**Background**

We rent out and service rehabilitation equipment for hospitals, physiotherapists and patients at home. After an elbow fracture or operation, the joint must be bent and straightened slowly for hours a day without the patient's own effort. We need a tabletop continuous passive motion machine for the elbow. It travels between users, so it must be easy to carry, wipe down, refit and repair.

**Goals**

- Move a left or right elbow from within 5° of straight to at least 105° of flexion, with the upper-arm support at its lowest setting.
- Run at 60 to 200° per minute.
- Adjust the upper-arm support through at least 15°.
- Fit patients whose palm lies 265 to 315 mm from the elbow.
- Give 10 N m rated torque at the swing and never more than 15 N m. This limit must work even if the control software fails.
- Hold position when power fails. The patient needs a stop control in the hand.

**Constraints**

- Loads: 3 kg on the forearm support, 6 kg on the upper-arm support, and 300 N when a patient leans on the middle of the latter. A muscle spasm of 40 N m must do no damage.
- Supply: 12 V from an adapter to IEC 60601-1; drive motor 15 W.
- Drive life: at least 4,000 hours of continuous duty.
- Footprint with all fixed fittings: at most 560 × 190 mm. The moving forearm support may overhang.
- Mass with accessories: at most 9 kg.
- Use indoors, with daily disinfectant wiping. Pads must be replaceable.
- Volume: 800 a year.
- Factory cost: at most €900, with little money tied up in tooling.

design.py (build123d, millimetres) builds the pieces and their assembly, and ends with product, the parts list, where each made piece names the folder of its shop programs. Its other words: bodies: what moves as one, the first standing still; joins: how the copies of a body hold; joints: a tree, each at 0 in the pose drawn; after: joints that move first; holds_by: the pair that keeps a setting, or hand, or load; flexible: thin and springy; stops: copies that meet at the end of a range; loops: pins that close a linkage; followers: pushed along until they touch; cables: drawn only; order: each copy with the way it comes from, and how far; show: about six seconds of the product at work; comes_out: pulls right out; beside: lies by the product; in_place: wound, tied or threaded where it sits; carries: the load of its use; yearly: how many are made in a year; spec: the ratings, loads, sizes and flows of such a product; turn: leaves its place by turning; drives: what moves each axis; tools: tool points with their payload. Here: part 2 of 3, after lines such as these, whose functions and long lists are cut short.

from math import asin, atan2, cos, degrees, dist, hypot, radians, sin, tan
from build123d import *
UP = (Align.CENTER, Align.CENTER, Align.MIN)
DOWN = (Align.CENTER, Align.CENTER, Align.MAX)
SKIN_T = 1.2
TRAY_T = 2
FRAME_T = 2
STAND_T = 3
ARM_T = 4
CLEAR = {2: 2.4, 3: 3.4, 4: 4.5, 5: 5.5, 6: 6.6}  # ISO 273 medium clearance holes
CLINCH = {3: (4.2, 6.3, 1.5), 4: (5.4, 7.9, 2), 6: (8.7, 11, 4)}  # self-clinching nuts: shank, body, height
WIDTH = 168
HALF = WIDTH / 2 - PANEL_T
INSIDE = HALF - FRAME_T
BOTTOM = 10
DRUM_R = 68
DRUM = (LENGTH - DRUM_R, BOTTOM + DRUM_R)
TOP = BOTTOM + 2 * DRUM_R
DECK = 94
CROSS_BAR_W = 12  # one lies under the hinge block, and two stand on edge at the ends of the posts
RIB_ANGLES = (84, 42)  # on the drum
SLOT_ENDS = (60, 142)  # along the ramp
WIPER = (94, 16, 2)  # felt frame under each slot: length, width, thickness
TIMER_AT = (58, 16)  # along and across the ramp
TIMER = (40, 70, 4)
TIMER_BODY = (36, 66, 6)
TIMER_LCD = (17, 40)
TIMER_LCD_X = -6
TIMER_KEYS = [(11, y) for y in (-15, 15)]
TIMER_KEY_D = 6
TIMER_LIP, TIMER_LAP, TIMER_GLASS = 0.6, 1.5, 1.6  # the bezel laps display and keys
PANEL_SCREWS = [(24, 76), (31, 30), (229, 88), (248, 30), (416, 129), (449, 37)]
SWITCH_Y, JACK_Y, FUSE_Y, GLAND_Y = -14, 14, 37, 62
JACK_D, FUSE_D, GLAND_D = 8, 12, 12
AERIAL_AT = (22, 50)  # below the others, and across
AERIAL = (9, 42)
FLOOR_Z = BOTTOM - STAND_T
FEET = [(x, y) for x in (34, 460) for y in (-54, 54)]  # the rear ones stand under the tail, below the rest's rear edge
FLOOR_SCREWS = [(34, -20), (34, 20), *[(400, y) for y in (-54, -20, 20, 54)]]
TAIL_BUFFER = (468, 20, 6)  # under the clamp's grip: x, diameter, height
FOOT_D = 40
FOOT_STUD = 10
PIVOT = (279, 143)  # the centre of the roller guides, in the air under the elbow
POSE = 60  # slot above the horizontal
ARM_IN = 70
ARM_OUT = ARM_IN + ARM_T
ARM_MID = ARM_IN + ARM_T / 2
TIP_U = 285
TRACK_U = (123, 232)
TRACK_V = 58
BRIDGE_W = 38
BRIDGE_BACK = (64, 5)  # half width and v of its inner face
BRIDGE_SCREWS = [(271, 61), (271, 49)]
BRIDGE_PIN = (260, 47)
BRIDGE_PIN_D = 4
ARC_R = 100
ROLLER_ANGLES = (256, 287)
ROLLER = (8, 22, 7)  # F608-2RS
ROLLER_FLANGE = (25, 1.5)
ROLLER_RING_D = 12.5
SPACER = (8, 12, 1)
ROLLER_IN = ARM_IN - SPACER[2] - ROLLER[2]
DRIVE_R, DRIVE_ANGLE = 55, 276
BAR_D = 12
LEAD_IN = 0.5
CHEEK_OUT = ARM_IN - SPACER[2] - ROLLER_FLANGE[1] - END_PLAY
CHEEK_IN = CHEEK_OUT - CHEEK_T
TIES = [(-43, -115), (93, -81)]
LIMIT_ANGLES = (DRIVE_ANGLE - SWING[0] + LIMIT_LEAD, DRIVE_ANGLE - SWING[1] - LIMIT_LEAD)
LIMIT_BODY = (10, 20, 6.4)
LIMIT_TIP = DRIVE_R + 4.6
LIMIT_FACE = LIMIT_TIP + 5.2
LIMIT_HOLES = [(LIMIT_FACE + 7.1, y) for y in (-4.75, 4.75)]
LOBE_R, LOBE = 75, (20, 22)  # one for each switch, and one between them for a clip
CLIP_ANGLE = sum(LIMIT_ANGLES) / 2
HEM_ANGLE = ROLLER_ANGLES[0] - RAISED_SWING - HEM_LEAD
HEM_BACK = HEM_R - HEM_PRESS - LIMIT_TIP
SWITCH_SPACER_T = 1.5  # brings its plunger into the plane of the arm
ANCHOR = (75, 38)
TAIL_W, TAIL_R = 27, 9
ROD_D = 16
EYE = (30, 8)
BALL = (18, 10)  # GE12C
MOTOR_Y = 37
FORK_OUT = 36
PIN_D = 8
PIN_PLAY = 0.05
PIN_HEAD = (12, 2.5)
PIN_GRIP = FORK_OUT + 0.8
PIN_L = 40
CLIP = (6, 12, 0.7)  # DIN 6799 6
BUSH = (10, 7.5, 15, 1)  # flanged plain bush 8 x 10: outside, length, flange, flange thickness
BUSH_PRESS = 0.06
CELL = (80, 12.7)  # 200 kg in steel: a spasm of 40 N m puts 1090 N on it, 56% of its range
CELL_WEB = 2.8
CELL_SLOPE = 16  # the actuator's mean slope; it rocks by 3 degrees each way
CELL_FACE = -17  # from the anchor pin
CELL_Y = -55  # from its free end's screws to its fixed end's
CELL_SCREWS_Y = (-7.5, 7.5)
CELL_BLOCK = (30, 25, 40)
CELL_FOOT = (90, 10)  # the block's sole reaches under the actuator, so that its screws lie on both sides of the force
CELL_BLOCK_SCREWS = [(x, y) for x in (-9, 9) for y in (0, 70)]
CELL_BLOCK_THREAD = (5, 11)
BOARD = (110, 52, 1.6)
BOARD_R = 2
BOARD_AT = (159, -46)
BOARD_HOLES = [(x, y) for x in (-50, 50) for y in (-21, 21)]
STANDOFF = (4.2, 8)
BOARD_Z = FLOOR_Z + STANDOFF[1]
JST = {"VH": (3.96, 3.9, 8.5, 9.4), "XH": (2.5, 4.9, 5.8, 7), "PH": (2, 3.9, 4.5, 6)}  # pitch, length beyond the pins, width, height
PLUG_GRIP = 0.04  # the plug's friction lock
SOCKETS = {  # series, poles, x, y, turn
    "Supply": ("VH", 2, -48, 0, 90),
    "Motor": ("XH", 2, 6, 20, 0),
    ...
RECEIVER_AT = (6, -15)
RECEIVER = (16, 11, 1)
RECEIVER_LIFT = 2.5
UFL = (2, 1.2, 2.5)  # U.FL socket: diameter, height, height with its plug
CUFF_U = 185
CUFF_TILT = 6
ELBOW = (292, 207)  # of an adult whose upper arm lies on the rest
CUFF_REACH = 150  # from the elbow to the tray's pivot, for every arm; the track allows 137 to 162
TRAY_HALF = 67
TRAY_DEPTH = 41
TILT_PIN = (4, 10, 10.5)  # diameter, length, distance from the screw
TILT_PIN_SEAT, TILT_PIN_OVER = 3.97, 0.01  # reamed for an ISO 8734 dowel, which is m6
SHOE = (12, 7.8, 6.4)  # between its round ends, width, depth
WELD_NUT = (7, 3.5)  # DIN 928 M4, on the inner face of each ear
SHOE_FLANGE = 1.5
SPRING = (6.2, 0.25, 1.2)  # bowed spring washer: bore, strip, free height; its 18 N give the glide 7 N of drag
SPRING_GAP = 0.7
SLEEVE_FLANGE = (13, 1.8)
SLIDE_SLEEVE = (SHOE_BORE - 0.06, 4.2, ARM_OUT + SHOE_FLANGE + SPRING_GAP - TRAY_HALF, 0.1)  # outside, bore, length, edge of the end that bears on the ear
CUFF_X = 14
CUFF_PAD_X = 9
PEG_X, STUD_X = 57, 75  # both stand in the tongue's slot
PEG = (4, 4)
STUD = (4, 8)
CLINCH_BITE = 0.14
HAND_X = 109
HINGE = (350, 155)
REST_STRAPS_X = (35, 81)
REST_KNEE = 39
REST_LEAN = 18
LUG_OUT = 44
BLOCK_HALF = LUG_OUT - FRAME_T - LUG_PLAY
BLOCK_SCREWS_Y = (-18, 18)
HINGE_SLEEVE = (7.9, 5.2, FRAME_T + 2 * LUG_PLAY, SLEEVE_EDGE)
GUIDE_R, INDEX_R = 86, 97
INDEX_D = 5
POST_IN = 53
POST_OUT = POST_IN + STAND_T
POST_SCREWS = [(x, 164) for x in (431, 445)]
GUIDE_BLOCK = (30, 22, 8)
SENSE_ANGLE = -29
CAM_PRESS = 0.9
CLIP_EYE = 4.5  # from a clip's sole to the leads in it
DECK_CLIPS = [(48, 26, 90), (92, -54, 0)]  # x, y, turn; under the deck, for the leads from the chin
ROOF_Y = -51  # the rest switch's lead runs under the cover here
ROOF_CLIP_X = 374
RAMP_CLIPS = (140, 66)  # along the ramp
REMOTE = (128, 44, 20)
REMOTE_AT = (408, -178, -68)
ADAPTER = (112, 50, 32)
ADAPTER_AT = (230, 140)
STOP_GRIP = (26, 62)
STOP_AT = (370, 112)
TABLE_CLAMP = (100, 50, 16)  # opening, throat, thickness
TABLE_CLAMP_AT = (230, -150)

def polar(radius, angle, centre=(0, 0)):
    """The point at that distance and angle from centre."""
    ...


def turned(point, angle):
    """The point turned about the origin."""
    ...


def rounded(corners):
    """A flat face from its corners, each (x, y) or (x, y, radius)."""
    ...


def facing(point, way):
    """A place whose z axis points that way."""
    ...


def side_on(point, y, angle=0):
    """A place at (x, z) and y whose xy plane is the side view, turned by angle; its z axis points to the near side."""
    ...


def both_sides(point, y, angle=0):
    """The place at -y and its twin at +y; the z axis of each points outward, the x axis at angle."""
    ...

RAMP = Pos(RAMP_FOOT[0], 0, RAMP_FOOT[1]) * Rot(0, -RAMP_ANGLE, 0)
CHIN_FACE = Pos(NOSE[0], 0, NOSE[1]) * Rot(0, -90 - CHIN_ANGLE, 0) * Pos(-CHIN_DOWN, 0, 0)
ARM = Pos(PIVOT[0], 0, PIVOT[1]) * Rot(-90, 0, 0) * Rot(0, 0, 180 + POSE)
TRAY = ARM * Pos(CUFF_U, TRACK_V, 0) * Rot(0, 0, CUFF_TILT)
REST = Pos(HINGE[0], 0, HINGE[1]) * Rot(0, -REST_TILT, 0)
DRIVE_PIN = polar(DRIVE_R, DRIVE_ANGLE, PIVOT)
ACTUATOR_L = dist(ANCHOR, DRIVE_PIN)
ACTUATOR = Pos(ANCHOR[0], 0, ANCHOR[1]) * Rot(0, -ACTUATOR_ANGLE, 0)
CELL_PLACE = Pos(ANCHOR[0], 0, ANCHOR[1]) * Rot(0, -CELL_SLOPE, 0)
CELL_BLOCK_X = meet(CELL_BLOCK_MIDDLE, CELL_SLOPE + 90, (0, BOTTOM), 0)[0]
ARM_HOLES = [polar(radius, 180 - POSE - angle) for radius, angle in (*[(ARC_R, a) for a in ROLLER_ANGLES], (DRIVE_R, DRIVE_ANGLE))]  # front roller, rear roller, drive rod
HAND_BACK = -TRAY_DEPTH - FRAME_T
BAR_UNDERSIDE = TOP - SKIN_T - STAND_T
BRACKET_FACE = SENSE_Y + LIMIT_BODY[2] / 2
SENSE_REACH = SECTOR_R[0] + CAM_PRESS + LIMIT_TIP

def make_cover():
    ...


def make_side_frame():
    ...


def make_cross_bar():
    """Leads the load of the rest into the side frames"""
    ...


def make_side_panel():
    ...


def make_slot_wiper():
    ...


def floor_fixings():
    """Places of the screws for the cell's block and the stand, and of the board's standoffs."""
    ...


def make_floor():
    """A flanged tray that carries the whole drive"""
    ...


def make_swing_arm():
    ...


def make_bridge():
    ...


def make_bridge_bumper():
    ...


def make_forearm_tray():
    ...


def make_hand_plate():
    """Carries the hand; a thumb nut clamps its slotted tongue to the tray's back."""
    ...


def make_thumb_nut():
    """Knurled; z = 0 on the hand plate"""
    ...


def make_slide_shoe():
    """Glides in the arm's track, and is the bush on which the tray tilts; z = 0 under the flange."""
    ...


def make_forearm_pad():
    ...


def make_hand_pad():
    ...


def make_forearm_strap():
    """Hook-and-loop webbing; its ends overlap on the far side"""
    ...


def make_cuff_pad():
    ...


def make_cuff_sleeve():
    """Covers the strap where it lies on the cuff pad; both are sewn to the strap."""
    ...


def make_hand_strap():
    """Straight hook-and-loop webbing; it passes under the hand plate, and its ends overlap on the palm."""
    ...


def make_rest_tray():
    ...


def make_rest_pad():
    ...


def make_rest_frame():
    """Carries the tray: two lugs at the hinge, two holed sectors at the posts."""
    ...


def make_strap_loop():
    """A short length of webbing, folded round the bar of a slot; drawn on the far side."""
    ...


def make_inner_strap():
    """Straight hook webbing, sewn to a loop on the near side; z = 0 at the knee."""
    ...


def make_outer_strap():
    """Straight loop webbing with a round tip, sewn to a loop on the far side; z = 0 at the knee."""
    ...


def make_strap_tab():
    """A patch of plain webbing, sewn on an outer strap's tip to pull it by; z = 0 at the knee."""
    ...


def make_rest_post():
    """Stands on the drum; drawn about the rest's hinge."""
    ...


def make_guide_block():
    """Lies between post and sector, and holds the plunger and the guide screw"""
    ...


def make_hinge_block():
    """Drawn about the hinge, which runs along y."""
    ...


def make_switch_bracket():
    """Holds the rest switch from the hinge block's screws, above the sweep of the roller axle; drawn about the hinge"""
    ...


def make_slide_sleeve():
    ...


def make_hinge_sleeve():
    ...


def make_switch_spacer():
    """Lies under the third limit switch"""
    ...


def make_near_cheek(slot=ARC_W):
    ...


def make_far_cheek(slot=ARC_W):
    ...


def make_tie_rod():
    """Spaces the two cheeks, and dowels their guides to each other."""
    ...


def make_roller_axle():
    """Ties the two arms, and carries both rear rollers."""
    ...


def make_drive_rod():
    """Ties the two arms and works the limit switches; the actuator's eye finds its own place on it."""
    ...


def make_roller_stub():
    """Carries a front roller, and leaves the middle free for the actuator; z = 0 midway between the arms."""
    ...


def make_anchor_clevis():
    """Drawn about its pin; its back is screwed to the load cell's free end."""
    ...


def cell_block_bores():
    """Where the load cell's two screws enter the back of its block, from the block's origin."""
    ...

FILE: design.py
def make_cell_block():
    """Holds the load cell's fixed end square to the actuator."""
    thick, wide, high = CELL_BLOCK
    half, lean = thick / 2 / cos(radians(CELL_SLOPE)), high * tan(radians(CELL_SLOPE))
    with BuildPart() as block:
        with BuildSketch(Plane.XZ):
            Polygon((-half, 0), (half, 0), (half - lean, high), (-half - lean, high), align=None)
        extrude(amount=wide / 2, both=True)
        extrude(block.faces().sort_by(Axis.Y)[-1], amount=CELL_FOOT[0] - wide)
        with Locations((0, wide / 2, CELL_FOOT[1])):
            Box(2 * thick, CELL_FOOT[0], high, align=(Align.CENTER, Align.MIN, Align.MIN), mode=Mode.SUBTRACT)
        with Locations(*[facing(p, (cos(radians(CELL_SLOPE)), 0, sin(radians(CELL_SLOPE)))) for p in cell_block_bores()]):
            Hole(CLEAR[5] / 2)
        with Locations(*[facing((*p, 0), (0, 0, -1)) for p in CELL_BLOCK_SCREWS]):
            Hole(CELL_BLOCK_THREAD[0] / 2, CELL_BLOCK_THREAD[1])
    return block.part


def make_actuator_pin():
    """z = 0 under the head."""
    with BuildPart() as pin:
        Cylinder(PIN_HEAD[0] / 2, PIN_HEAD[1], align=UP)
        Cylinder((PIN_D - PIN_PLAY) / 2, PIN_L, align=DOWN)
        chamfer([pin.edges().sort_by(Axis.Z)[0], pin.edges().sort_by(Axis.Z)[-1]], LEAD_IN)
        with BuildSketch(Plane.XY.offset(-PIN_GRIP)):  # groove for a DIN 6799 clip
            Circle(PIN_D / 2)
            Circle(CLIP[0] / 2, mode=Mode.SUBTRACT)
        extrude(amount=-CLIP[2] - 0.1, mode=Mode.SUBTRACT)
    return pin.part


def make_control_board():
    with BuildPart() as board:
        with BuildSketch():
            RectangleRounded(BOARD[0], BOARD[1], BOARD_R)
            with Locations(*BOARD_HOLES):
                Circle(3.2 / 2, mode=Mode.SUBTRACT)
            with Locations(Pos(*SOCKETS["Supply"][2:4]) * Pos(-0.55, 0)):
                with GridLocations(0, JST["VH"][0], 1, 2):
                    Circle(1.7 / 2, mode=Mode.SUBTRACT)
        extrude(amount=BOARD[2])
    return board.part


# ---------------------------------------------------------------- bought parts


def make_button_screw(d, length):
    """ISO 7380."""
    head, high = 1.9 * d, 0.55 * d
    with BuildPart() as screw:
        with BuildSketch(Plane.XZ):
            with BuildLine():
                Polyline((0.39 * d, high), (0, high), (0, -length), (0.38 * d, -length), (d / 2, 0.12 * d - length), (d / 2, 0), (head / 2, 0), (head / 2, 0.15 * high))
                RadiusArc((head / 2, 0.15 * high), (0.39 * d, high), -head / 2)
            make_face()
        revolve(axis=Axis.Z)
        with BuildSketch(Plane.XY.offset(high)):
            RegularPolygon({3: 2, 4: 2.5, 5: 3}[d] / 2, 6, major_radius=False)
        extrude(amount=-0.6 * high, mode=Mode.SUBTRACT)
    return screw.part


def make_cap_screw(d, length):
    """ISO 4762."""
    head, key = {2: (3.8, 1.5), 3: (5.5, 2.5), 4: (7, 3), 5: (8.5, 4)}[d]
    with BuildPart() as screw:
        Cylinder(head / 2, d, align=UP)
        Cylinder(d / 2, length, align=DOWN)
        chamfer([screw.edges().sort_by(Axis.Z)[0], screw.edges().sort_by(Axis.Z)[-1]], 0.1 * d)
        with BuildSketch(Plane.XY.offset(d)):
            RegularPolygon(key / 2, 6, major_radius=False)
        extrude(amount=-0.55 * d, mode=Mode.SUBTRACT)
    return screw.part


def make_pan_screw():
    """ISO 7045 M5 x 12, with a cross recess."""
    d, length, head, high = 5, 12, 9.5, 3.7
    with BuildPart() as screw:
        Cylinder(head / 2, high, align=UP)
        fillet(screw.edges().sort_by(Axis.Z)[-1], 2)
        Cylinder(d / 2, length, align=DOWN)
        chamfer(screw.edges().sort_by(Axis.Z)[0], 0.12 * d)
        with BuildSketch(Plane.XZ, Plane.YZ):
            Polygon((-d / 2, high), (-0.6, 1), (0.6, 1), (d / 2, high), align=None)
        extrude(amount=0.5, both=True, mode=Mode.SUBTRACT)
    return screw.part


def make_flanged_screw():
    """ISO 7380-2 M5 x 12."""
    with BuildPart() as screw:
        add(make_button_screw(5, 12))
        Cylinder(11.8 / 2, 1, align=UP)
    return screw.part


def make_ring(bore, outside, thickness):
    """Spacers, standoffs, inner rings and hollow pins."""
    with BuildPart() as ring:
        Cylinder(outside / 2, thickness, align=UP)
        Hole(bore / 2)
    return ring.part


def make_roller_ring():
    """The flanged outer ring of a roller"""
    with BuildPart() as ring:
        Cylinder(ROLLER[1] / 2, ROLLER[2], align=UP)
        chamfer(ring.edges().sort_by(Axis.Z)[0], 0.3)
        with Locations((0, 0, ROLLER[2])):
            Cylinder(ROLLER_FLANGE[0] / 2, ROLLER_FLANGE[1], align=DOWN)
        Hole(ROLLER_RING_D / 2 + 0.05)
    return ring.part


def make_spring_washer():
    """At its free height, about z = 0"""
    bore, strip, height = SPRING
    reach = SLEEVE_FLANGE[0] / 2
    radius = (reach**2 + (height - strip) ** 2) / (2 * (height - strip))
    with BuildPart() as washer:
        with BuildSketch(Plane.XZ):
            with Locations((0, height / 2 - radius - strip)):
                Circle(radius + strip)
                Circle(radius, mode=Mode.SUBTRACT)
        extrude(amount=2 * reach, both=True)
        Cylinder(reach, 2 * height, mode=Mode.INTERSECT)
        Hole(bore / 2)
    return washer.part


def make_clinch_nut(d):
    shank, body, high = CLINCH[d]
    with BuildPart() as nut:
        Cylinder(body / 2, high, align=UP)
        Cylinder(shank / 2, 0.9, align=DOWN)
        Hole(d / 2)
    return nut.part


def make_weld_nut():
    flats, high = WELD_NUT
    with BuildPart() as nut:
        Box(flats, flats, high, align=UP)
        chamfer(nut.edges().filter_by(Axis.Z), 0.6)
        Hole(4 / 2)  # M4
    return nut.part


def make_clinch_pin(d, length):
    """A stud or plain peg whose ribbed head lies flush in the sheet at z = 0"""
    with BuildPart() as pin:
        Cylinder(d / 2, length, align=UP)
        Cylinder((d + CLINCH_BITE) / 2, TRAY_T, align=UP)
        chamfer(pin.edges().sort_by(Axis.Z)[-1], 0.12 * d)
    return pin.part


def make_panel_nut(d, flats, high):
    with BuildPart() as nut:
        with BuildSketch():
            RegularPolygon(flats / 2, 6, major_radius=False)
            Circle(d / 2, mode=Mode.SUBTRACT)
        extrude(amount=high)
    return nut.part


def make_e_clip():
    groove, outside, thickness = CLIP
    with BuildPart() as clip:
        with BuildSketch():
            Circle(outside / 2)
            Circle(groove / 2, mode=Mode.SUBTRACT)
            Polygon((0, -0.85 * groove / 2), (outside, -0.85 * groove / 2), (outside, 0.85 * groove / 2), (0, 0.85 * groove / 2), align=None, mode=Mode.SUBTRACT)
        extrude(amount=thickness)
    return clip.part


def make_eye_bush():
    """z = 0 under the flange."""
    outside, length, flange, thickness = BUSH
    with BuildPart() as bush:
        Cylinder(flange / 2, thickness, align=UP)
        chamfer(bush.edges().sort_by(Axis.Z)[-1], LEAD_IN)
        Cylinder((outside + BUSH_PRESS) / 2, length - thickness, align=DOWN)
        Hole(PIN_D / 2)
    return bush.part


def make_tilt_pin():
    with BuildPart() as pin:
        Cylinder((TILT_PIN[0] + TILT_PIN_OVER) / 2, TILT_PIN[1], align=UP)
        chamfer(pin.edges().filter_by(GeomType.CIRCLE), 0.4)
    return pin.part


def make_actuator_case():
    """Rear eye at the origin, gear housing, motor beside the outer tube"""
    with BuildPart() as case:
        with BuildSketch(Plane.XZ):
            add(rounded([(-TAIL_R, -TAIL_R, TAIL_R), (14, -TAIL_R), (14, TAIL_R), (-TAIL_R, TAIL_R, TAIL_R)]))
            Circle(BUSH[0] / 2, mode=Mode.SUBTRACT)
        extrude(amount=TAIL_W / 2, both=True)
        with BuildSketch(Plane.YZ.offset(13)):
            with Locations((MOTOR_Y / 2, 0)):
                SlotCenterToCenter(MOTOR_Y, 38)
        extrude(amount=26)
        with BuildSketch(Plane.YZ.offset(39)):
            with Locations((MOTOR_Y, 0)):
                Circle(18)
        extrude(amount=68)
        fillet(case.edges().group_by(Axis.X)[-1], 3)
        with BuildSketch(Plane.YZ.offset(107)):
            with Locations((MOTOR_Y, 0)):
                Circle(7)
        extrude(amount=3)
        with BuildSketch(Plane.YZ.offset(39)):
            RectangleRounded(25, 25, 8)
        extrude(amount=111)
        with BuildSketch(Plane.YZ.offset(150)):
            RectangleRounded(27, 27, 9)
        extrude(amount=10)
        with BuildSketch(Plane.YZ.offset(160)):
            Circle(ROD_D / 2 + 0.05)
        extrude(amount=-115, mode=Mode.SUBTRACT)
    return case.part


def make_actuator_rod():
    """Its eye, a spherical plain bearing, lies at the origin"""
    with BuildPart() as rod:
        with BuildSketch(Plane.YZ.offset(-20)):
            Circle(ROD_D / 2)
        extrude(amount=-118)
        with BuildSketch(Plane.XZ):
            Circle(EYE[0] / 2)
            Rectangle(22, 12, align=(Align.MAX, Align.CENTER))
        extrude(amount=EYE[1] / 2, both=True)
        with BuildSketch(Plane.XY):
            Circle(BALL[0] / 2)
            Rectangle(BALL[0], BALL[1], align=(Align.MIN, Align.CENTER), mode=Mode.INTERSECT)
        revolve(axis=Axis.Y)
        with Locations(facing((0, 0, 0), (0, 1, 0))):
            Hole(BAR_D / 2)
    return rod.part


def make_load_cell():
    """A parallel beam along y that weighs along x; the origin lies on its face, between the screws of its free end"""
    length, side = CELL
    with BuildPart() as cell:
        with BuildSketch():
            with Locations((-side / 2, CELL_Y / 2)):
                Rectangle(side, length)
                with GridLocations(0, 6.5, 1, 2):
                    Circle(side / 2 - CELL_WEB, mode=Mode.SUBTRACT)
        extrude(amount=side / 2, both=True)
        for d, middle in ((4, 0), (5, CELL_Y)):  # M4 and M5
            with Locations(*[facing((0, middle + y, 0), (1, 0, 0)) for y in CELL_SCREWS_Y]):
                Hole(d / 2)
    return cell.part


def make_limit_switch():
    """Drawn about the pivot, with x outward; it lies on z = 0"""
    deep, long, thick = LIMIT_BODY
    with BuildPart() as switch:
        with Locations((LIMIT_FACE + deep / 2, 0, -thick / 2)):
            Box(deep, long, thick)
        with Locations(*[(LIMIT_FACE + deep + 1.5, y, -thick / 2) for y in (-8, 0, 8)]):
            Box(3, 0.6, 2.8)
        with Locations((LIMIT_FACE, 0, -thick / 2)):
            Box(10, 3.2, 3.2, mode=Mode.SUBTRACT)
        with Locations(*LIMIT_HOLES):
            Hole(CLEAR[2] / 2)
    return switch.part


def make_limit_plunger():
    roller = 2.2
    with BuildPart() as plunger:
        with Locations((LIMIT_TIP + roller, 0, -LIMIT_BODY[2] / 2)):
            Cylinder(roller, 3.1)
            Box(6.5, 3.1, 3.1, align=(Align.MIN, Align.CENTER, Align.CENTER))
    return plunger.part


def make_index_body():
    """z = 0 on the post."""
    with BuildPart() as body:
        with BuildSketch():
            RegularPolygon(5, 6, major_radius=False, rotation=30)
        extrude(amount=3)
        Cylinder(4.5, 9, align=UP)
        Cylinder(8 / 2, STAND_T + GUIDE_BLOCK[2], align=DOWN)
        Hole(INDEX_D / 2 + 0.025)
    return body.part


def make_index_pin():
    with BuildPart() as pin:
        with Locations((0, 0, 9)):
            Cylinder(6.5, 8, align=UP)
            Cylinder(INDEX_D / 2, 9 + POST_OUT - LUG_OUT + FRAME_T + 1.5, align=DOWN)
        fillet(pin.edges().sort_by(Axis.Z)[-1], 2)
        chamfer(pin.edges().sort_by(Axis.Z)[0], LEAD_IN)
    return pin.part


def make_timer_case():
    """A panel timer and stroke counter; z = 0 on the cover."""
    with BuildPart() as case:
        with BuildSketch():
            RectangleRounded(TIMER[0], TIMER[1], 2)
        extrude(amount=TIMER[2])
        fillet(case.edges().group_by(Axis.Z)[-1], 1)
        with BuildSketch():
            RectangleRounded(TIMER_BODY[0], TIMER_BODY[1], 1)
        extrude(amount=-TIMER_BODY[2])
        with BuildSketch(Plane.YZ):  # snap barbs
            for side in (-1, 1):
                Polygon(*[(side * (TIMER_BODY[1] / 2 + y), -SKIN_T - z) for y, z in ((0, 0), (0.8, 0), (0, 4))][::side], align=None)
        extrude(amount=6, both=True)
        for lap, top, depth in ((0, TIMER[2], TIMER_LIP), (TIMER_LAP, TIMER[2] - TIMER_LIP, TIMER_GLASS)):
            with BuildSketch(Plane.XY.offset(top)):
                with Locations((TIMER_LCD_X, 0)):
                    Rectangle(TIMER_LCD[0] + 2 * lap, TIMER_LCD[1] + 2 * lap)
                with Locations(*TIMER_KEYS):
                    Circle(TIMER_KEY_D / 2 + lap)
            extrude(amount=-depth, mode=Mode.SUBTRACT)
    return case.part


def make_timer_display():
    with BuildPart() as display:
        Box(TIMER_LCD[0] + TIMER_LAP, TIMER_LCD[1] + TIMER_LAP, TIMER_GLASS, align=UP)
    return display.part


def make_timer_key():
    with BuildPart() as key:
        Cylinder(TIMER_KEY_D / 2 + TIMER_LAP / 2, TIMER_GLASS, align=UP)
        Cylinder(TIMER_KEY_D / 2 - 0.1, 3.4, align=UP)
        fillet(key.edges().sort_by(Axis.Z)[-1], 1)
    return key.part


def make_power_switch():
    with BuildPart() as switch:
        Box(21, 15, 2, align=UP)
        Box(19, 12.7, 11, align=DOWN)
        with BuildSketch(Plane.XZ):
            Polygon((-8.3, 2), (8.3, 2), (8.3, 5), (0, 3.1), (-8.3, 3), align=None)
        extrude(amount=5, both=True)
        with Locations((-3.5, 0, -11), (3.5, 0, -11)):
            Box(0.8, 4.8, 6.1, align=DOWN)
        with BuildSketch(Plane.XZ):  # snap barbs
            for side in (-1, 1):
                Polygon(*[(side * (9.5 + x), -SKIN_T - z) for x, z in ((0, 0), (0.7, 0), (0, 5))][::side], align=None)
        extrude(amount=3, both=True)
    return switch.part


def make_power_jack():
    with BuildPart() as jack:
        Cylinder(5, 2, align=UP)
        Cylinder(JACK_D / 2, 8, align=DOWN)
        Cylinder(3.25, 9, align=DOWN)
        with Locations((0, -2.5, -9), (0, 2.5, -9)):
            Box(2.5, 0.6, 4, align=DOWN)
        with Locations((0, 0, 2)):
            Hole(5.6 / 2, 9.5)
    return jack.part


def make_power_plug():
    with BuildPart() as plug:
        Cylinder(5.5 / 2, 9.5, align=DOWN)
        Cylinder(5, 20, align=UP)
        with Locations((0, 0, 20)):
            Cone(4, 2.6, 10, align=UP)
    return plug.part


def make_fuse_holder():
    with BuildPart() as holder:
        Cylinder(7.5, 3, align=UP)
        Cylinder(6, 10, align=UP)
        Cylinder(FUSE_D / 2, 10, align=DOWN)
        Cylinder(5, 24, align=DOWN)
        with Locations((0, -3.5, -24), (0, 3.5, -24)):
            Box(2.8, 0.6, 5, align=DOWN)
        with Locations((0, 0, 10)):
            Box(12, 1.2, 3, mode=Mode.SUBTRACT)
    return holder.part


def make_cable_gland():
    with BuildPart() as gland:
        with BuildSketch():
            RegularPolygon(7.5, 6, major_radius=False)
        extrude(amount=3.5)
        Cylinder(GLAND_D / 2, 5.5, align=UP)
        with Locations((0, 0, 5.5)):
            Cylinder(8.35, 16.5, align=UP)
        fillet(gland.edges().sort_by(Axis.Z)[-1], 3)
        Cylinder(GLAND_D / 2, 8, align=DOWN)
        Hole(2.1)
    return gland.part


def make_suction_foot():
    """z = 0 under the floor."""
    with BuildPart() as foot:
        with BuildSketch(Plane.XZ):
            add(rounded([(0, 0), (0, 2.5 - FLOOR_Z), (FOOT_D / 2 - 4, -FLOOR_Z), (FOOT_D / 2, -FLOOR_Z), (FOOT_D / 2, 1 - FLOOR_Z), (9, -3, 2), (9, 0)]))
        revolve(axis=Axis.Z)
        Cylinder(6 / 2, FOOT_STUD, align=UP)
    return foot.part


def make_tail_buffer():
    """Self-adhesive; z = 0 under the floor."""
    with BuildPart() as buffer:
        Cylinder(TAIL_BUFFER[1] / 2, TAIL_BUFFER[2], align=DOWN)
    return buffer.part


def jst_size(name):
    series, poles = SOCKETS[name][:2]
    pitch, beyond, width, height = JST[series]
    return (poles - 1) * pitch + beyond, width, height


def make_socket(name):
    """A shrouded JST header with its keyway"""
    length, width, height = jst_size(name)
    with BuildPart() as socket:
        Box(length, width, height, align=UP)
        with Locations((0, 0, 2)):
            Box(length - 1.5, width - 1.5, height, align=UP, mode=Mode.SUBTRACT)
        with Locations((0, width / 2, 2)):
            Box(1.6, 2, height, align=UP, mode=Mode.SUBTRACT)
    return socket.part


def make_plug(name):
    length, width, height = jst_size(name)
    with BuildPart() as plug:
        with Locations((0, 0, 2)):
            Box(length - 1.5, width - 1.5 + PLUG_GRIP, height + 1, align=UP)
        with Locations((0, width / 2 - 0.5, 2)):
            Box(1.4, 1, height + 1, align=UP)
    return plug.part


def make_receiver():
    """A 433 MHz module that lies flat on its pin header; the U.FL socket for the aerial's lead looks up, over the header"""
    with BuildPart() as receiver:
        Box(4 * 2.54, 2.54, RECEIVER_LIFT, align=UP)
        with Locations((0, 2 - RECEIVER[1] / 2, RECEIVER_LIFT)):
            Box(*RECEIVER, align=UP)
        with Locations((0, 0, RECEIVER_LIFT + RECEIVER[2])):
            Cylinder(UFL[0] / 2, UFL[1], align=UP)
            with Locations((3, -5.5)):
                Box(6, 5, 1.2, align=UP)
    return receiver.part


def make_aerial_plug():
    """U.FL, on the aerial's lead, which leaves toward -x"""
    d, socket, high = UFL
    with BuildPart() as plug:
        Cylinder(d / 2 + 0.5, high, align=UP)
        with Locations((0, 0, high)):
            Box(4, 1.8, 1.8, align=(Align.MAX, Align.CENTER, Align.MAX))
        Cylinder((d - PLUG_GRIP) / 2, socket, align=UP, mode=Mode.SUBTRACT)
    return plug.part


def make_aerial():
    """A rubber stub on a threaded stud; z = 0 on the chin"""
    d, length = AERIAL
    with BuildPart() as aerial:
        Cylinder(6, 6, align=UP)
        Cylinder(d / 2, length, align=UP)
        fillet(aerial.edges().sort_by(Axis.Z)[-1], 3)
        Cylinder(JACK_D / 2, 7, align=DOWN)
    return aerial.part


def make_cable_clip():
    """Self-adhesive; the cables run along x, and slip in sideways under its springy finger"""
    with BuildPart() as clip:
        Box(18, 18, 1.5, align=UP)
        Box(6, 15, 9, align=UP)
        with Locations((0, 0, 1.5)):
            Box(6, 12, 6, align=UP, mode=Mode.SUBTRACT)
            Box(6, 9, 1.5, align=(Align.CENTER, Align.MIN, Align.MIN), mode=Mode.SUBTRACT)
    return clip.part


def make_remote():
    length, width, height = REMOTE
    with BuildPart() as remote:
        with BuildSketch():
            RectangleRounded(length, width, width / 2 - 4)
        extrude(amount=height)
        fillet(remote.edges().group_by(Axis.Z)[0], 11)
        fillet(remote.edges().group_by(Axis.Z)[-1], 5)
        with BuildSketch(Plane.XY.offset(height)):  # start, pause, flexion, extension, faster, slower
            with GridLocations(15, 16, 3, 2):
                SlotOverall(13, 9, rotation=90)
        extrude(amount=0.8)
    return remote.part


def make_adapter():
    with BuildPart() as adapter:
        Box(*ADAPTER, align=UP)
        fillet(adapter.edges(), 4)
        with Locations(facing((-ADAPTER[0] / 2, 0, ADAPTER[2] / 2), (-1, 0, 0))):
            Cone(5, 3, 14, align=UP)
        with BuildSketch(Plane.YZ.offset(ADAPTER[0] / 2)):  # IEC 60320 C8 inlet
            with Locations((0, ADAPTER[2] / 2)):
                SlotOverall(19, 10)
        extrude(amount=-14, mode=Mode.SUBTRACT)
    return adapter.part


def make_stop_grip():
    """The patient's stop switch, along z"""
    d, length = STOP_GRIP
    with BuildPart() as grip:
        Cylinder(d / 2, length, align=DOWN)
        fillet(grip.edges().sort_by(Axis.Z)[0], 8)
        with Locations((0, 0, -length)):
            Cone(3, 4.5, 12, align=DOWN)
        Hole(7, 8)
    return grip.part


def make_stop_button():
    with BuildPart() as button:
        with Locations((0, 0, 4)):
            Cylinder(STOP_GRIP[0] / 2 - 1, 7, align=UP)
            Cylinder(7, 12, align=DOWN)
        fillet(button.edges().sort_by(Axis.Z)[-1], 4)
    return button.part


def make_table_clamp():
    """A light screw clamp that lies on its side, with its rail along x"""
    opening, throat, thick = TABLE_CLAMP
    with BuildPart() as clamp:
        with Locations((0, 0, thick / 2)):
            Box(opening + 50, 12, 6)
        with Locations((-opening / 2 - 17, 8), (opening / 2 - 17, 8)):  # fixed and sliding jaw
            Box(15, throat + 16, thick, align=(Align.CENTER, Align.MAX, Align.MIN))
        with Locations(facing((-20, -throat, thick / 2), (1, 0, 0))):
            Cylinder(7, 4, align=UP)
            Cylinder(4, 80, align=UP)
        with Locations(facing((60, -throat, thick / 2), (1, 0, 0))):
            Cylinder(thick / 2, 45, align=UP)
    return clamp.part


# ---------------------------------------------------------------- assembly


def on_chin(y, depth=0):
    return CHIN_FACE * Pos(0, y, -depth)


def on_board(name):
    x, y, turn = SOCKETS[name][2:]
    return Pos(BOARD_AT[0] + x, BOARD_AT[1] + y, BOARD_Z + BOARD[2]) * Rot(0, 0, turn)


def on_tray(point, z):
    """Two places on the tray's ears, with z outward."""
    return [TRAY * Pos(*point, -z) * Rot(180, 0, 0), TRAY * Pos(*point, z)]


def on_back(x, y):
    """A place on the tray's middle line, with z out of its back."""
    return TRAY * facing((x, y, 0), (0, -1, 0))


def on_arms(point, z):
    return [ARM * Pos(*point, -z) * Rot(180, 0, 0), ARM * Pos(*point, z)]


FLIP = Rot(180, 0, 0)
TIMER_PLACE = RAMP * Pos(*TIMER_AT, 0)
AERIAL_PLACE = on_chin(AERIAL_AT[1]) * Pos(-AERIAL_AT[0], 0, 0)
RECEIVER_PLACE = Pos(*BOARD_AT, BOARD_Z + BOARD[2]) * Pos(*RECEIVER_AT, 0)
AERIAL_SOCKET = RECEIVER_PLACE * Pos(0, 0, RECEIVER_LIFT + RECEIVER[2])
CELL_BLOCK_PLACE = Pos(CELL_BLOCK_X, CELL_Y, BOTTOM)
ROLLER_AXES = [polar(ARC_R, angle, PIVOT) for angle in ROLLER_ANGLES]
CHEEK_CLIP = side_on(PIVOT, -CHEEK_IN, CLIP_ANGLE) * Pos(LOBE_R, 0, 0) * Rot(0, 0, 90) * FLIP
LIMIT_PLACES = [*[side_on(PIVOT, -CHEEK_IN, angle) for angle in LIMIT_ANGLES], side_on(PIVOT, -CHEEK_OUT - SWITCH_SPACER_T, HEM_ANGLE) * Pos(HEM_BACK, 0, 0) * FLIP]
SENSE_PLACE = side_on(HINGE, BRACKET_FACE, SENSE_ANGLE) * Pos(SENSE_REACH, 0, 0) * Rot(0, 180, 0)
INDEX_PLACE = side_on((HINGE[0] + INDEX_R, HINGE[1]), -POST_OUT)
TIE_AXES = [(PIVOT[0] + x, PIVOT[1] + z) for x, z in TIES]
STOP_SWITCH = Pos(*STOP_AT, STOP_GRIP[0] / 2) * Rot(0, 90, 0)
RIB_R = (DRUM_R - SKIN_T) * cos(asin(STAND_T / 2 / (DRUM_R - SKIN_T))) - CROSS_BAR_W / 2
BAR_PLACES = [Pos(HINGE[0], 0, BAR_UNDERSIDE), *[Pos(DRUM[0], 0, DRUM[1]) * Rot(0, -a, 0) * Pos(RIB_R, 0, -STAND_T / 2) for a in RIB_ANGLES]]
SHELL_CLIPS = [place * Pos(0, 0, -SKIN_T) * FLIP for place in (
    *[Pos(x, y, DECK) * Rot(0, 0, turn) for x, y, turn in DECK_CLIPS], Pos(ROOF_CLIP_X, ROOF_Y, TOP), *[RAMP * Pos(x, ROOF_Y, 0) for x in RAMP_CLIPS])]

if __name__ == "__main__":
    frame, cross_bar, panel, post, guide_block, wiper = make_side_frame(), make_cross_bar(), make_side_panel(), make_rest_post(), make_guide_block(), make_slot_wiper()
    arm, tie_rod, stub, shoe, strap_loop, inner_strap, outer_strap = make_swing_arm(), make_tie_rod(), make_roller_stub(), make_slide_shoe(), make_strap_loop(), make_inner_strap(), make_outer_strap()
    inner_ring, outer_ring, spacer, bush = make_ring(ROLLER[0], ROLLER_RING_D, ROLLER[2]), make_roller_ring(), make_ring(*SPACER), make_eye_bush()
    m3x6, m4x8, m4x16, m5x8, m5x12 = (make_button_screw(*size) for size in ((3, 6), (4, 8), (4, 16), (5, 8), (5, 12)))
    cap2x6, cap2x10, cap4x12, cap5x16, cap5x40 = (make_cap_screw(*size) for size in ((2, 6), (2, 10), (4, 12), (5, 16), (5, 40)))
    flanged_screw, pan_screw, weld_nut, spring, standoff, strap_tab = make_flanged_screw(), make_pan_screw(), make_weld_nut(), make_spring_washer(), make_ring(3, *STANDOFF), make_strap_tab()
    nut3, nut4, nut6, jack_nut, panel_nut = *map(make_clinch_nut, CLINCH), make_panel_nut(JACK_D, 11, 2), make_panel_nut(12, 15, 3)
    limit_switch, limit_plunger, timer_key, foot, clip = make_limit_switch(), make_limit_plunger(), make_timer_key(), make_suction_foot(), make_cable_clip()
    slide_sleeve, hinge_sleeve, tilt_pin, spring_pin = make_slide_sleeve(), make_hinge_sleeve(), make_tilt_pin(), make_ring(2.6, BRIDGE_PIN_D, ARM_T + FRAME_T)
    block_fixings, stand_fixings, board_fixings = floor_fixings()
    roller_places, pin_place = [place for p in ROLLER_AXES for place in both_sides(p, ROLLER_IN)], both_sides(ANCHOR, FORK_OUT / 2)[1]
    shoe_places, strap_places = on_arms((CUFF_U, TRACK_V), ARM_OUT), [REST * Pos(x, 0, REST_KNEE) * Rot(0, -REST_LEAN, 0) for x in REST_STRAPS_X]
    slide_places, hinge_places = on_tray((0, 0), TRAY_HALF + SLIDE_SLEEVE[2]), both_sides(HINGE, BLOCK_HALF + HINGE_SLEEVE[2])
    assembly = Compound(children=[
        Location() * make_cover(),  # Cover-1
        *[side_on((0, 0), y) * frame for y in (-INSIDE, HALF)],  # Side frame
        *[place * FLIP * nut3 for p in PANEL_SCREWS for place in both_sides(p, INSIDE)],  # Frame nut
        *[place * cross_bar for place in BAR_PLACES],  # Cross bar
        *[side_on((0, 0), y) * panel for y in (-HALF, WIDTH / 2)],  # Side panel
        *[place * m3x6 for p in PANEL_SCREWS for place in both_sides(p, WIDTH / 2)],  # Panel screw
        *[RAMP * Pos(sum(SLOT_ENDS) / 2 - 1, y, -SKIN_T - WIPER[2]) * wiper for y in (-ARM_MID, ARM_MID)],  # Slot wiper
        Pos(0, 0, FLOOR_Z) * make_floor(),  # Floor-1
        *[Pos(*p, BOTTOM + SKIN_T) * nut4 for p in FLOOR_SCREWS],  # Floor nut
        *[Pos(*p, FLOOR_Z) * FLIP * m4x8 for p in FLOOR_SCREWS],  # Floor screw
        *[Pos(*p, BOTTOM + sheet) * nut6 for p, sheet in zip(FEET, (SKIN_T, SKIN_T, 0, 0))],  # Foot nut
        *[Pos(*p, FLOOR_Z) * foot for p in FEET],  # Suction foot
        Pos(TAIL_BUFFER[0], 0, FLOOR_Z) * make_tail_buffer(),  # Tail buffer-1
        Pos(PIVOT[0], 0, PIVOT[1]) * make_near_cheek(),  # Near cheek-1
        Pos(PIVOT[0], 0, PIVOT[1]) * make_far_cheek(),  # Far cheek-1
        *[Pos(*p, FLOOR_Z) * FLIP * m5x8 for p in stand_fixings],  # Stand screw, thread lock
        *[side_on(p, 0) * tie_rod for p in TIE_AXES],  # Tie rod
        *[place * flanged_screw for p in TIE_AXES for place in both_sides(p, CHEEK_OUT)],  # Tie screw
        *[ARM * Pos(0, 0, z) * arm for z in (-ARM_OUT, ARM_IN)],  # Swing arm
        *[place * stub for place in both_sides(ROLLER_AXES[0], 0)],  # Roller stub
        side_on(ROLLER_AXES[1], 0) * make_roller_axle(),  # Roller axle-1
        side_on(DRIVE_PIN, 0) * make_drive_rod(),  # Drive rod-1
        *[place * outer_ring for place in roller_places],  # Roller outer ring
        *[place * inner_ring for place in roller_places],  # Roller inner ring
        *[place * Pos(0, 0, ROLLER[2]) * spacer for place in roller_places],  # Roller spacer
        *[place * flanged_screw for p in ARM_HOLES for place in on_arms(p, ARM_OUT)],  # Arm screw, thread lock
        CELL_BLOCK_PLACE * make_cell_block(),  # Cell block-1
        *[Pos(*p, FLOOR_Z) * FLIP * m5x12 for p in block_fixings],  # Cell block screw, thread lock
        CELL_PLACE * Pos(CELL_FACE, 0, 0) * make_load_cell(),  # Load cell-1
        *[CELL_PLACE * facing((CELL_FACE + CELL_BLOCK[0], CELL_Y + y, 0), (1, 0, 0)) * cap5x40 for y in CELL_SCREWS_Y],  # Cell screw, thread lock
        CELL_PLACE * make_anchor_clevis(),  # Anchor clevis-1
        *[CELL_PLACE * facing((CELL_FACE + STAND_T, y, 0), (1, 0, 0)) * cap4x12 for y in CELL_SCREWS_Y],  # Clevis screw, thread lock
        ACTUATOR * make_actuator_case(),  # Actuator case-1
        ACTUATOR * Pos(ACTUATOR_L, 0, 0) * make_actuator_rod(),  # Actuator rod-1
        *[place * bush for place in both_sides(ANCHOR, TAIL_W / 2)],  # Eye bush
        pin_place * make_actuator_pin(),  # Actuator pin-1
        pin_place * Pos(0, 0, -PIN_GRIP - CLIP[2]) * Rot(0, 0, 90) * make_e_clip(),  # E-clip-1
        Pos(HINGE[0], 0, HINGE[1]) * make_switch_bracket(),  # Switch bracket-1

        LIMIT_PLACES[2] * make_switch_spacer(),  # Switch spacer-1
        *[place * limit_switch for place in (*LIMIT_PLACES, SENSE_PLACE)],  # Limit switch
        *[place * limit_plunger for place in (*LIMIT_PLACES, SENSE_PLACE * Pos(CAM_PRESS, 0, 0))],  # Limit plunger
        *[place * Pos(*p, -LIMIT_BODY[2]) * FLIP * cap2x10 for place in (*LIMIT_PLACES, SENSE_PLACE) for p in LIMIT_HOLES],  # Switch screw, thread lock
        *[Pos(*p, FLOOR_Z) * standoff for p in board_fixings],  # Standoff
        Pos(*BOARD_AT, BOARD_Z) * make_control_board(),  # Control board-1
        *[Pos(*p, BOARD_Z + BOARD[2]) * m3x6 for p in board_fixings],  # Board screw
        on_board("Supply") * make_socket("Supply"),  # Supply socket-1
        on_board("Supply") * make_plug("Supply"),  # Supply plug-1
        on_board("Motor") * make_socket("Motor"),  # Motor socket-1
        on_board("Motor") * make_plug("Motor"),  # Motor plug-1
        on_board("Stop") * make_socket("Stop"),  # Stop socket-1
        on_board("Stop") * make_plug("Stop"),  # Stop plug-1
        on_board("Limit") * make_socket("Limit"),  # Limit socket-1
        on_board("Limit") * make_plug("Limit"),  # Limit plug-1
        on_board("Sensor") * make_socket("Sensor"),  # Sensor socket-1
        on_board("Sensor") * make_plug("Sensor"),  # Sensor plug-1
        on_board("Timer") * make_socket("Timer"),  # Timer socket-1
        on_board("Timer") * make_plug("Timer"),  # Timer plug-1
        on_board("Force") * make_socket("Force"),  # Force socket-1
        on_board("Force") * make_plug("Force"),  # Force plug-1
        on_board("Rest") * make_socket("Rest"),  # Rest socket-1
        on_board("Rest") * make_plug("Rest"),  # Rest plug-1
        RECEIVER_PLACE * make_receiver(),  # Radio receiver-1
        AERIAL_SOCKET * make_aerial_plug(),  # Aerial plug-1
        *[place * clip for place in (*SHELL_CLIPS, CHEEK_CLIP)],  # Cable clip
        TIMER_PLACE * make_timer_case(),  # Timer case-1
        TIMER_PLACE * Pos(TIMER_LCD_X, 0, TIMER[2] - TIMER_LIP - TIMER_GLASS) * make_timer_display(),  # Timer display-1
        *[TIMER_PLACE * Pos(*p, TIMER[2] - TIMER_LIP - TIMER_GLASS) * timer_key for p in TIMER_KEYS],  # Timer key
        on_chin(SWITCH_Y) * Rot(0, 0, 90) * make_power_switch(),  # Power switch-1
        on_chin(JACK_Y) * make_power_jack(),  # Power jack-1
        AERIAL_PLACE * make_aerial(),  # Aerial-1
        *[place * Pos(0, 0, -SKIN_T) * FLIP * jack_nut for place in (on_chin(JACK_Y), AERIAL_PLACE)],  # Jack nut
        on_chin(JACK_Y, -2) * make_power_plug(),  # Power plug-1
        on_chin(FUSE_Y) * make_fuse_holder(),  # Fuse holder-1
        on_chin(GLAND_Y) * make_cable_gland(),  # Cable gland-1
        *[on_chin(y, SKIN_T) * FLIP * panel_nut for y in (FUSE_Y, GLAND_Y)],  # Panel nut
        ARM * make_bridge(),  # Bridge-1
        *[place * m3x6 for p in BRIDGE_SCREWS for place in on_arms(p, ARM_OUT + FRAME_T)],  # Bridge screw, thread lock
        *[place * spring_pin for place in on_arms(BRIDGE_PIN, ARM_IN)],  # Bridge pin
        ARM * Pos(TIP_U - BRIDGE_W / 2, BRIDGE_BACK[1] - FRAME_T, 0) * Rot(90, 0, 0) * make_bridge_bumper(),  # Bridge bumper-1
        TRAY * make_forearm_tray(),  # Forearm tray-1
        TRAY * make_forearm_pad(),  # Forearm pad-1
        TRAY * Pos(CUFF_X, 0, 0) * make_forearm_strap(),  # Forearm strap-1
        TRAY * Pos(CUFF_PAD_X, 0, 0) * make_cuff_pad(),  # Cuff pad-1
        TRAY * Pos(CUFF_PAD_X, 0, 0) * make_cuff_sleeve(),  # Cuff sleeve-1
        TRAY * make_hand_plate(),  # Hand plate-1
        TRAY * make_hand_pad(),  # Hand pad-1
        TRAY * Pos(HAND_X, 0, 0) * make_hand_strap(),  # Hand strap-1
        on_back(PEG_X, TRAY_T - TRAY_DEPTH) * make_clinch_pin(*PEG),  # Guide peg-1
        on_back(STUD_X, TRAY_T - TRAY_DEPTH) * make_clinch_pin(*STUD),  # Clamp stud-1
        on_back(STUD_X, HAND_BACK) * make_thumb_nut(),  # Thumb nut-1
        *[place * FLIP * weld_nut for place in on_tray((0, 0), TRAY_HALF - TRAY_T)],  # Tray nut
        *[place * shoe for place in shoe_places],  # Slide shoe
        *[place * Pos(TILT_PIN[2], 0, -TILT_PIN[1]) * tilt_pin for place in shoe_places],  # Tilt pin
        *[place * spring for place in on_tray((0, 0), ARM_OUT + SHOE_FLANGE + SPRING_GAP / 2)],  # Spring washer
        *[place * slide_sleeve for place in slide_places],  # Slide sleeve
        *[place * Pos(0, 0, SLEEVE_FLANGE[1]) * m4x16 for place in slide_places],  # Slide screw, thread lock
        Pos(HINGE[0], 0, HINGE[1]) * make_hinge_block(),  # Hinge block-1
        *[BAR_PLACES[0] * Pos(0, y, -FRAME_T) * FLIP * cap5x16 for y in BLOCK_SCREWS_Y],  # Block screw
        *[place * hinge_sleeve for place in hinge_places],  # Hinge sleeve
        *[place * Pos(0, 0, SLEEVE_FLANGE[1]) * pan_screw for place in hinge_places],  # Hinge screw, thread lock
        *[side_on(HINGE, y) * post for y in (-POST_IN, POST_OUT)],  # Rest post
        *[side_on(HINGE, y) * guide_block for y in (GUIDE_BLOCK[2] - POST_IN, POST_IN)],  # Guide block
        *[place * cap2x6 for p in POST_SCREWS for place in both_sides(p, POST_OUT)],  # Post screw
        *[place * cap5x16 for place in both_sides((HINGE[0] + GUIDE_R, HINGE[1]), POST_OUT)],  # Guide screw
        INDEX_PLACE * make_index_body(),  # Index body-1
        INDEX_PLACE * make_index_pin(),  # Index pin-1
        REST * make_rest_frame(),  # Rest frame-1
        REST * make_rest_tray(),  # Rest tray-1
        REST * make_rest_pad(),  # Rest pad-1
        *[REST * Pos(x, 0, 0) * Rot(0, 0, turn) * strap_loop for x in REST_STRAPS_X for turn in (180, 0)],  # Strap loop
        *[place * inner_strap for place in strap_places],  # Inner strap
        *[place * outer_strap for place in strap_places],  # Outer strap
        *[place * strap_tab for place in strap_places],  # Strap tab
        Pos(*REMOTE_AT[:2], 0) * Rot(0, 0, REMOTE_AT[2]) * make_remote(),  # Remote-1
        Pos(*ADAPTER_AT, 0) * make_adapter(),  # Adapter-1
        STOP_SWITCH * make_stop_grip(),  # Stop grip-1
        STOP_SWITCH * make_stop_button(),  # Stop button-1
        Pos(*TABLE_CLAMP_AT, 0) * make_table_clamp(),  # Table clamp-1
    ])


def spot(place, *point):
    """A point of a place, in the product's frame."""
    return [round(v, 2) for v in (place * Pos(*point)).position]


def way(place, *direction):
    return [round(v, 4) for v in (place * Pos(*direction)).position - place.position]


def copies(name, *numbers):
    return [f"{name}-{n}" for n in numbers]


def pair(name):
    return copies(name, 1, 2)


def put(names, side, travel):
    return {"put": [names] if isinstance(names, str) else list(names), "from": side, "travel": travel}


def both(name, travel, count=2):
    """Copies that alternate between the near and the far side go in from outside."""
    return [put(copies(name, *range(first, count + 1, 2)), side, travel) for first, side in ((1, NEAR), (2, FAR))]


def roller(n):
    return [f"Roller outer ring-{n}", f"Roller inner ring-{n}"]


def thread(d, pitch, start, end, male=False):
    return {"male": male, "d": d, "pitch": pitch, "from": start, "to": end}


def plug_top(name, offset=0):
    """Where a lead enters its plug, from above."""
    return ["base", spot(on_board(name), offset, 0, jst_size(name)[2] + 3), BELOW]


def between_poles(name, first):
    """Where a lead of two cores enters that pole of its plug and the next."""
    series, poles = SOCKETS[name][:2]
    return plug_top(name, (first - poles / 2) * JST[series][0])


def lug(y, depth, offset=0, outward=False):
    """A solder lug behind the chin."""
    return ["base", spot(on_chin(y, depth), 0, offset, 0), way(CHIN_FACE, 0, 0, 1 if outward else -1)]


def limit_lug(place, *lean):
    return ["base", spot(place, LIMIT_FACE + LIMIT_BODY[0] + 3, 0, -LIMIT_BODY[2] / 2), way(place, 1, *lean)]


def via(x, y, z, *direction):
    return ["base", [x, y, z], list(direction)]


def on_rail(angle, radius, y):
    """A lead that runs toward the nose along the near cheek's inner rail."""
    place = side_on(PIVOT, y, angle)
    return ["base", spot(place, radius, 0, 0), way(place, 0, -1, 0)]


def clipped(n, aside=0, sense=1):
    """A lead in the eye of one of the shell's clips."""
    return ["base", spot(SHELL_CLIPS[n], 0, aside, CLIP_EYE), way(SHELL_CLIPS[n], sense, 0, 0)]


def stroke(swing):
    return round(dist(ANCHOR, polar(DRIVE_R, DRIVE_ANGLE - swing, PIVOT)) - ACTUATOR_L, 2)


def following(swing):
    u, v = turned((PIVOT[0] - ELBOW[0], ELBOW[1] - PIVOT[1]), -POSE - swing)
    tilt = asin((TRACK_V - v) / CUFF_REACH)
    return {"swing": swing, "glide": round(u + CUFF_REACH * cos(tilt) - CUFF_U, 1), "tray tilt": round(degrees(tilt) - CUFF_TILT, 1)}


def lead(d, colour, *through):
    return {"d": d, "finish": f"{colour} rubber", "through": list(through)}


NEAR, FAR, ABOVE, BELOW, FRONT = [0, -1, 0], [0, 1, 0], [0, 0, 1], [0, 0, -1], [-1, 0, 0]
PAINT, BLUE, WEBBING, CUFF = "#c9c8c2 paint", "#12408c fabric", "#a3a09a fabric", "#7b7772 fabric"
OUTWARD = way(CHIN_FACE, 0, 0, 1)
ACTUATOR_NAME = ("linear actuator for continuous duty (S1), life 5000 h: 12 V 15 W DC motor with thermal switch, self-locking worm and ball screw, 600 N moving, 1500 N at rest, 4 mm/s, "
                 "stroke 85, 185 closed, end switches, absolute position sensor 5 V (0.5 to 4.5 V over the stroke, outside that band with any core open), spherical rod eye 12")
TIMER_NAME = "LCD panel timer and stroke counter 70 x 40, 5 V, snap-in"
LIMIT_NAME = "micro switch with roller plunger 20 x 10 x 6.4, changeover, 5 A"
ROLLER_NAME = "flanged ball bearing F608-2RS 8 x 22 x 7"
CELL_NAME = ("parallel-beam load cell 200 kg, alloy steel, safe overload 150%, 80 x 12.7 x 12.7, with trimmed amplifier: 5 V 10 mA, "
             "0.5 to 4.5 V for 490 N of pull to 490 N of push, and held within that band")
INDEX_NAME = "spring-loaded index plunger M8, pin 5, stroke 5"
STOP_NAME = "hand-held emergency stop button, latching, normally closed, 24 V 2 A"
RATED_TORQUE, PEAK_TORQUE = 10, 15  # N m: the load cell's limits, 300 N near the ends of the swing and 245 N between them, give 11.0 to 13.5
BOARD_PARTS = [f"{name} socket-1" for name in SOCKETS] + ["Radio receiver-1"]
GLIDE = [TRACK_U[0] - CUFF_U, TRACK_U[1] - SHOE[0] - CUFF_U]
LIMITS = ("extension", "flexion", "raised flexion")
ROLLERS = [f"{side} {end} roller" for end in ("front", "rear") for side in ("near", "far")]

product = {
    "name": "Elbow CPM machine (tabletop rehabilitation robot)",
    "yearly": 800,
    "pieces": {
        "Cover": {"folder": "cover", "material": "steel DC01", "finish": PAINT},
        "Side frame": {"folder": "side_frame", "material": "steel DC01", "finish": PAINT},
        "Cross bar": {"folder": "cross_bar", "material": "mild steel S235", "finish": PAINT},
        "Side panel": {"folder": "side_panel", "material": "steel DC01", "finish": PAINT},
        "Slot wiper": {"folder": "slot_wiper", "material": "felt", "finish": "black felt"},
        "Floor": {"folder": "floor", "material": "aluminium 5052-H32", "finish": "aluminium"},
        "Near cheek": {"folder": "near_cheek", "material": "structural steel S355", "finish": "zinc steel"},
        "Far cheek": {"folder": "far_cheek", "material": "structural steel S355", "finish": "zinc steel"},
        "Tie rod": {"folder": "tie_rod", "material": "aluminium 6061-T6", "finish": "aluminium"},
        "Roller axle": {"folder": "roller_axle", "material": "steel C45", "finish": "blackened steel"},
        "Roller stub": {"folder": "roller_stub", "material": "steel C45", "finish": "blackened steel"},
        "Drive rod": {"folder": "drive_rod", "material": "steel C45", "finish": "blackened steel"},
        "Cell block": {"folder": "cell_block", "material": "aluminium 6061-T6", "finish": "aluminium"},
        "Swing arm": {"folder": "swing_arm", "material": "structural steel S355", "finish": PAINT},
        "Anchor clevis": {"folder": "anchor_clevis", "material": "mild steel S235", "finish": "zinc steel"},
        "Actuator pin": {"folder": "actuator_pin", "material": "stainless steel 303", "finish": "stainless steel"},
        "Control board": {"folder": "control_board", "material": "FR4", "finish": "green plastic"},
        "Bridge": {"folder": "bridge", "material": "steel DC01", "finish": PAINT},
        "Bridge bumper": {"folder": "bridge_bumper", "material": "foam", "finish": BLUE},
        "Forearm tray": {"folder": "forearm_tray", "material": "structural steel S355", "finish": PAINT},
        "Hand plate": {"folder": "hand_plate", "material": "structural steel S355", "finish": PAINT},
        "Thumb nut": {"folder": "thumb_nut", "material": "stainless steel 303", "finish": "stainless steel"},
        "Slide shoe": {"folder": "slide_shoe", "material": "acetal (POM)", "finish": "light grey plastic"},
        "Forearm pad": {"folder": "forearm_pad", "material": "foam", "finish": BLUE},  # pads and bumper are foam that is bought faced with jersey
        "Hand pad": {"folder": "hand_pad", "material": "foam", "finish": BLUE},
        "Forearm strap": {"folder": "forearm_strap", "material": "fabric", "finish": WEBBING},
        "Cuff pad": {"folder": "cuff_pad", "material": "fabric", "finish": CUFF},
        "Cuff sleeve": {"folder": "cuff_sleeve", "material": "fabric", "finish": CUFF},
        "Hand strap": {"folder": "hand_strap", "material": "fabric", "finish": WEBBING},
        "Slide sleeve": {"folder": "slide_sleeve", "material": "stainless steel 303", "finish": "stainless steel"},
        "Hinge block": {"folder": "hinge_block", "material": "aluminium 6061-T6", "finish": "aluminium"},
        "Hinge sleeve": {"folder": "hinge_sleeve", "material": "stainless steel 303", "finish": "stainless steel"},
        "Rest post": {"folder": "rest_post", "material": "mild steel S235", "finish": PAINT},
        "Guide block": {"folder": "guide_block", "material": "mild steel S235", "finish": "zinc steel"},
        "Switch bracket": {"folder": "switch_bracket", "material": "steel DC01", "finish": "zinc steel"},
        "Switch spacer": {"folder": "switch_spacer", "material": "aluminium 5052-H32", "finish": "aluminium"},
        "Rest frame": {"folder": "rest_frame", "material": "structural steel S355", "finish": PAINT},
        "Rest tray": {"folder": "rest_tray", "material": "structural steel S355", "finish": PAINT},
        "Rest pad": {"folder": "rest_pad", "material": "foam", "finish": BLUE},
        "Strap loop": {"folder": "strap_loop", "material": "fabric", "finish": WEBBING},
        "Inner strap": {"folder": "inner_strap", "material": "fabric", "finish": WEBBING},
        "Outer strap": {"folder": "outer_strap", "material": "fabric", "finish": WEBBING},
        "Strap tab": {"folder": "strap_tab", "material": "fabric", "finish": WEBBING},
        **{name: {"bought": "ISO7380 M3x6", "finish": "stainless steel"} for name in ("Panel screw", "Bridge screw, thread lock", "Board screw")},
        "Floor screw": {"bought": "ISO7380 M4x8"},
        "Stand screw, thread lock": {"bought": "ISO7380 M5x8"},
        "Cell block screw, thread lock": {"bought": "ISO7380 M5x12", "finish": "stainless steel"},
        "Hinge screw, thread lock": {"bought": "ISO7045 M5x12", "finish": "stainless steel"},
        **{name: {"bought": "flanged button screw ISO 7380-2 M5x12", "material": "steel", "finish": "zinc steel", "grams": 2.9, "threads": [thread(5, 0.8, [0, 0, 0], [0, 0, -12], True)]}
           for name in ("Tie screw", "Arm screw, thread lock")},
        "Slide screw, thread lock": {"bought": "ISO7380 M4x16", "finish": "stainless steel"},
        "Post screw": {"bought": "ISO4762 M2x6", "finish": "stainless steel"},
        "Switch screw, thread lock": {"bought": "ISO4762 M2x10"},
        "Clevis screw, thread lock": {"bought": "ISO4762 M4x12"},
        "Cell screw, thread lock": {"bought": "ISO4762 M5x40"},
        **{name: {"bought": "ISO4762 M5x16"} for name in ("Guide screw", "Block screw")},
        "Frame nut": {"bought": "CLINCH M3"},
        "Floor nut": {"bought": "CLINCH M4"},
        "Tray nut": {"bought": "square weld nut DIN 928 M4, unplated", "material": "mild steel S235", "finish": PAINT, "grams": 1, "threads": [thread(4, 0.7, [0, 0, 0], [0, 0, WELD_NUT[1]])]},
        "Clamp stud": {"bought": "STUD M4x8"},
        "Guide peg": {"bought": "self-clinching pilot pin 4 x 4, flush head", "material": "steel", "finish": "zinc steel", "grams": 0.4},
        "Foot nut": {"bought": "CLINCH M6"},
        "Standoff": {"bought": "STANDOFF M3x8"},
        "E-clip": {"bought": "DIN6799 6"},
        **{f"Roller {ring} ring": {"bought": ROLLER_NAME, "material": "bearing steel 100Cr6", "finish": "steel", "grams": grams} for ring, grams in (("outer", 9), ("inner", 4))},
        "Roller spacer": {"bought": "bearing spacer ring 8 x 12 x 1", "material": "steel", "finish": "steel", "grams": 0.5},
        "Spring washer": {"bought": "curved spring washer 6.2 x 13 x 0.25, free height 1.2", "material": "stainless spring steel 301", "flexible": True, "finish": "stainless steel", "grams": 0.2},
        "Bridge pin": {"bought": "spring pin ISO 8752 4x6", "material": "spring steel", "finish": "blackened steel", "grams": 0.4},
        "Tilt pin": {"bought": "hardened stainless dowel pin ISO 8734 4x10", "material": "stainless steel 420", "finish": "stainless steel", "grams": 1},
        "Eye bush": {"bought": "flanged dry-running plain bush 8 x 10 x 7.5", "material": "PA6-GF30", "finish": "dark grey plastic", "grams": 0.4},
        "Suction foot": {"bought": "suction foot 40 with M6 stud", "material": "rubber", "finish": "#77747c rubber", "grams": 11, "threads": [thread(6, 1, [0, 0, 0], [0, 0, FOOT_STUD], True)]},
        "Actuator case": {"bought": ACTUATOR_NAME, "material": "aluminium", "finish": "aluminium", "grams": 780},
        "Actuator rod": {"bought": ACTUATOR_NAME, "material": "stainless steel 304", "finish": "stainless steel", "grams": 120},
        "Load cell": {"bought": CELL_NAME, "material": "alloy steel 42CrMo4", "finish": "nickel", "grams": 88,
                      "threads": [thread(d, pitch, [0, middle + y, 0], [-CELL[1], middle + y, 0]) for d, pitch, middle in ((4, 0.7, 0), (5, 0.8, CELL_Y)) for y in CELL_SCREWS_Y]},
        "Limit switch": {"bought": LIMIT_NAME, "material": "PBT-GF30", "finish": "black plastic", "grams": 2},
        "Limit plunger": {"bought": LIMIT_NAME, "material": "acetal (POM)", "finish": "red plastic", "grams": 0.2},
        "Index body": {"bought": INDEX_NAME, "material": "stainless steel 303", "finish": "stainless steel", "grams": 6, "threads": [thread(8, 1.25, [0, 0, 0], [0, 0, -STAND_T - GUIDE_BLOCK[2]], True)]},
        "Index pin": {"bought": INDEX_NAME, "material": "stainless steel 303", "finish": "stainless steel", "grams": 7},
        "Timer case": {"bought": TIMER_NAME, "material": "ABS", "finish": "white plastic", "grams": 32},
        "Timer display": {"bought": TIMER_NAME, "material": "glass", "finish": "#55492f plastic", "grams": 3},
        "Timer key": {"bought": TIMER_NAME, "material": "ABS", "finish": "black plastic", "grams": 0.2},
        "Power switch": {"bought": "SWITCH rocker", "finish": "black plastic"},
        "Power jack": {"bought": "JACK 5.5x2.1"},
        "Jack nut": {"bought": "panel nut M8x1, 11 across flats", "material": "brass C360", "finish": "nickel", "grams": 1, "threads": [thread(JACK_D, 1, [0, 0, 0], [0, 0, 2])]},
        "Power plug": {"bought": "barrel plug 5.5 x 2.1, 12 V 5 A, on the adapter's lead", "material": "PVC", "finish": "black plastic", "grams": 6},
        "Fuse holder": {"bought": "panel fuse holder M12 with fuse 5 x 20, T 2.5 A", "material": "bakelite", "finish": "black plastic", "grams": 7, "threads": [thread(FUSE_D, 1.5, [0, 0, 0], [0, 0, -10], True)]},
        "Cable gland": {"bought": "GLAND M12", "finish": "black plastic"},
        "Panel nut": {"bought": "panel nut M12x1.5, 15 across flats", "material": "brass C360", "finish": "nickel", "grams": 2, "threads": [thread(GLAND_D, 1.5, [0, 0, 0], [0, 0, 3])]},
        **{f"{name} {kind}": {"bought": f"JST {series} {kind}, {poles} poles, keyed, {dict(VH=10, XH=3, PH=2)[series]} A", "material": "PA6", "finish": "white plastic", "grams": 0.5}
           for name, (series, poles, *_) in SOCKETS.items() for kind in ("socket", "plug")},
        "Radio receiver": {"bought": "superheterodyne receiver module 433 MHz, 5 V 5 mA, with U.FL socket", "material": "FR4", "finish": "green plastic", "grams": 2},
        "Aerial plug": {"bought": "U.FL plug, on the aerial's lead", "material": "phosphor bronze", "finish": "brass", "grams": 0.1},
        "Aerial": {"bought": "stub aerial 433 MHz on an M8x1 stud, with coaxial lead", "material": "TPU", "finish": "black plastic", "grams": 10, "threads": [thread(JACK_D, 1, [0, 0, 0], [0, 0, -7], True)]},
        "Cable clip": {"bought": "self-adhesive cable clip 18 x 18, open at one side", "material": "PA6", "finish": "white plastic", "grams": 1},
        "Remote": {"bought": "radio remote control 433 MHz, six keys, with its cells", "material": "ABS", "finish": "black plastic", "grams": 60},
        "Adapter": {"bought": "medical desktop power adapter IEC 60601-1, 12 V 5 A 60 W", "material": "PC-ABS V0", "finish": "black plastic", "grams": 230},
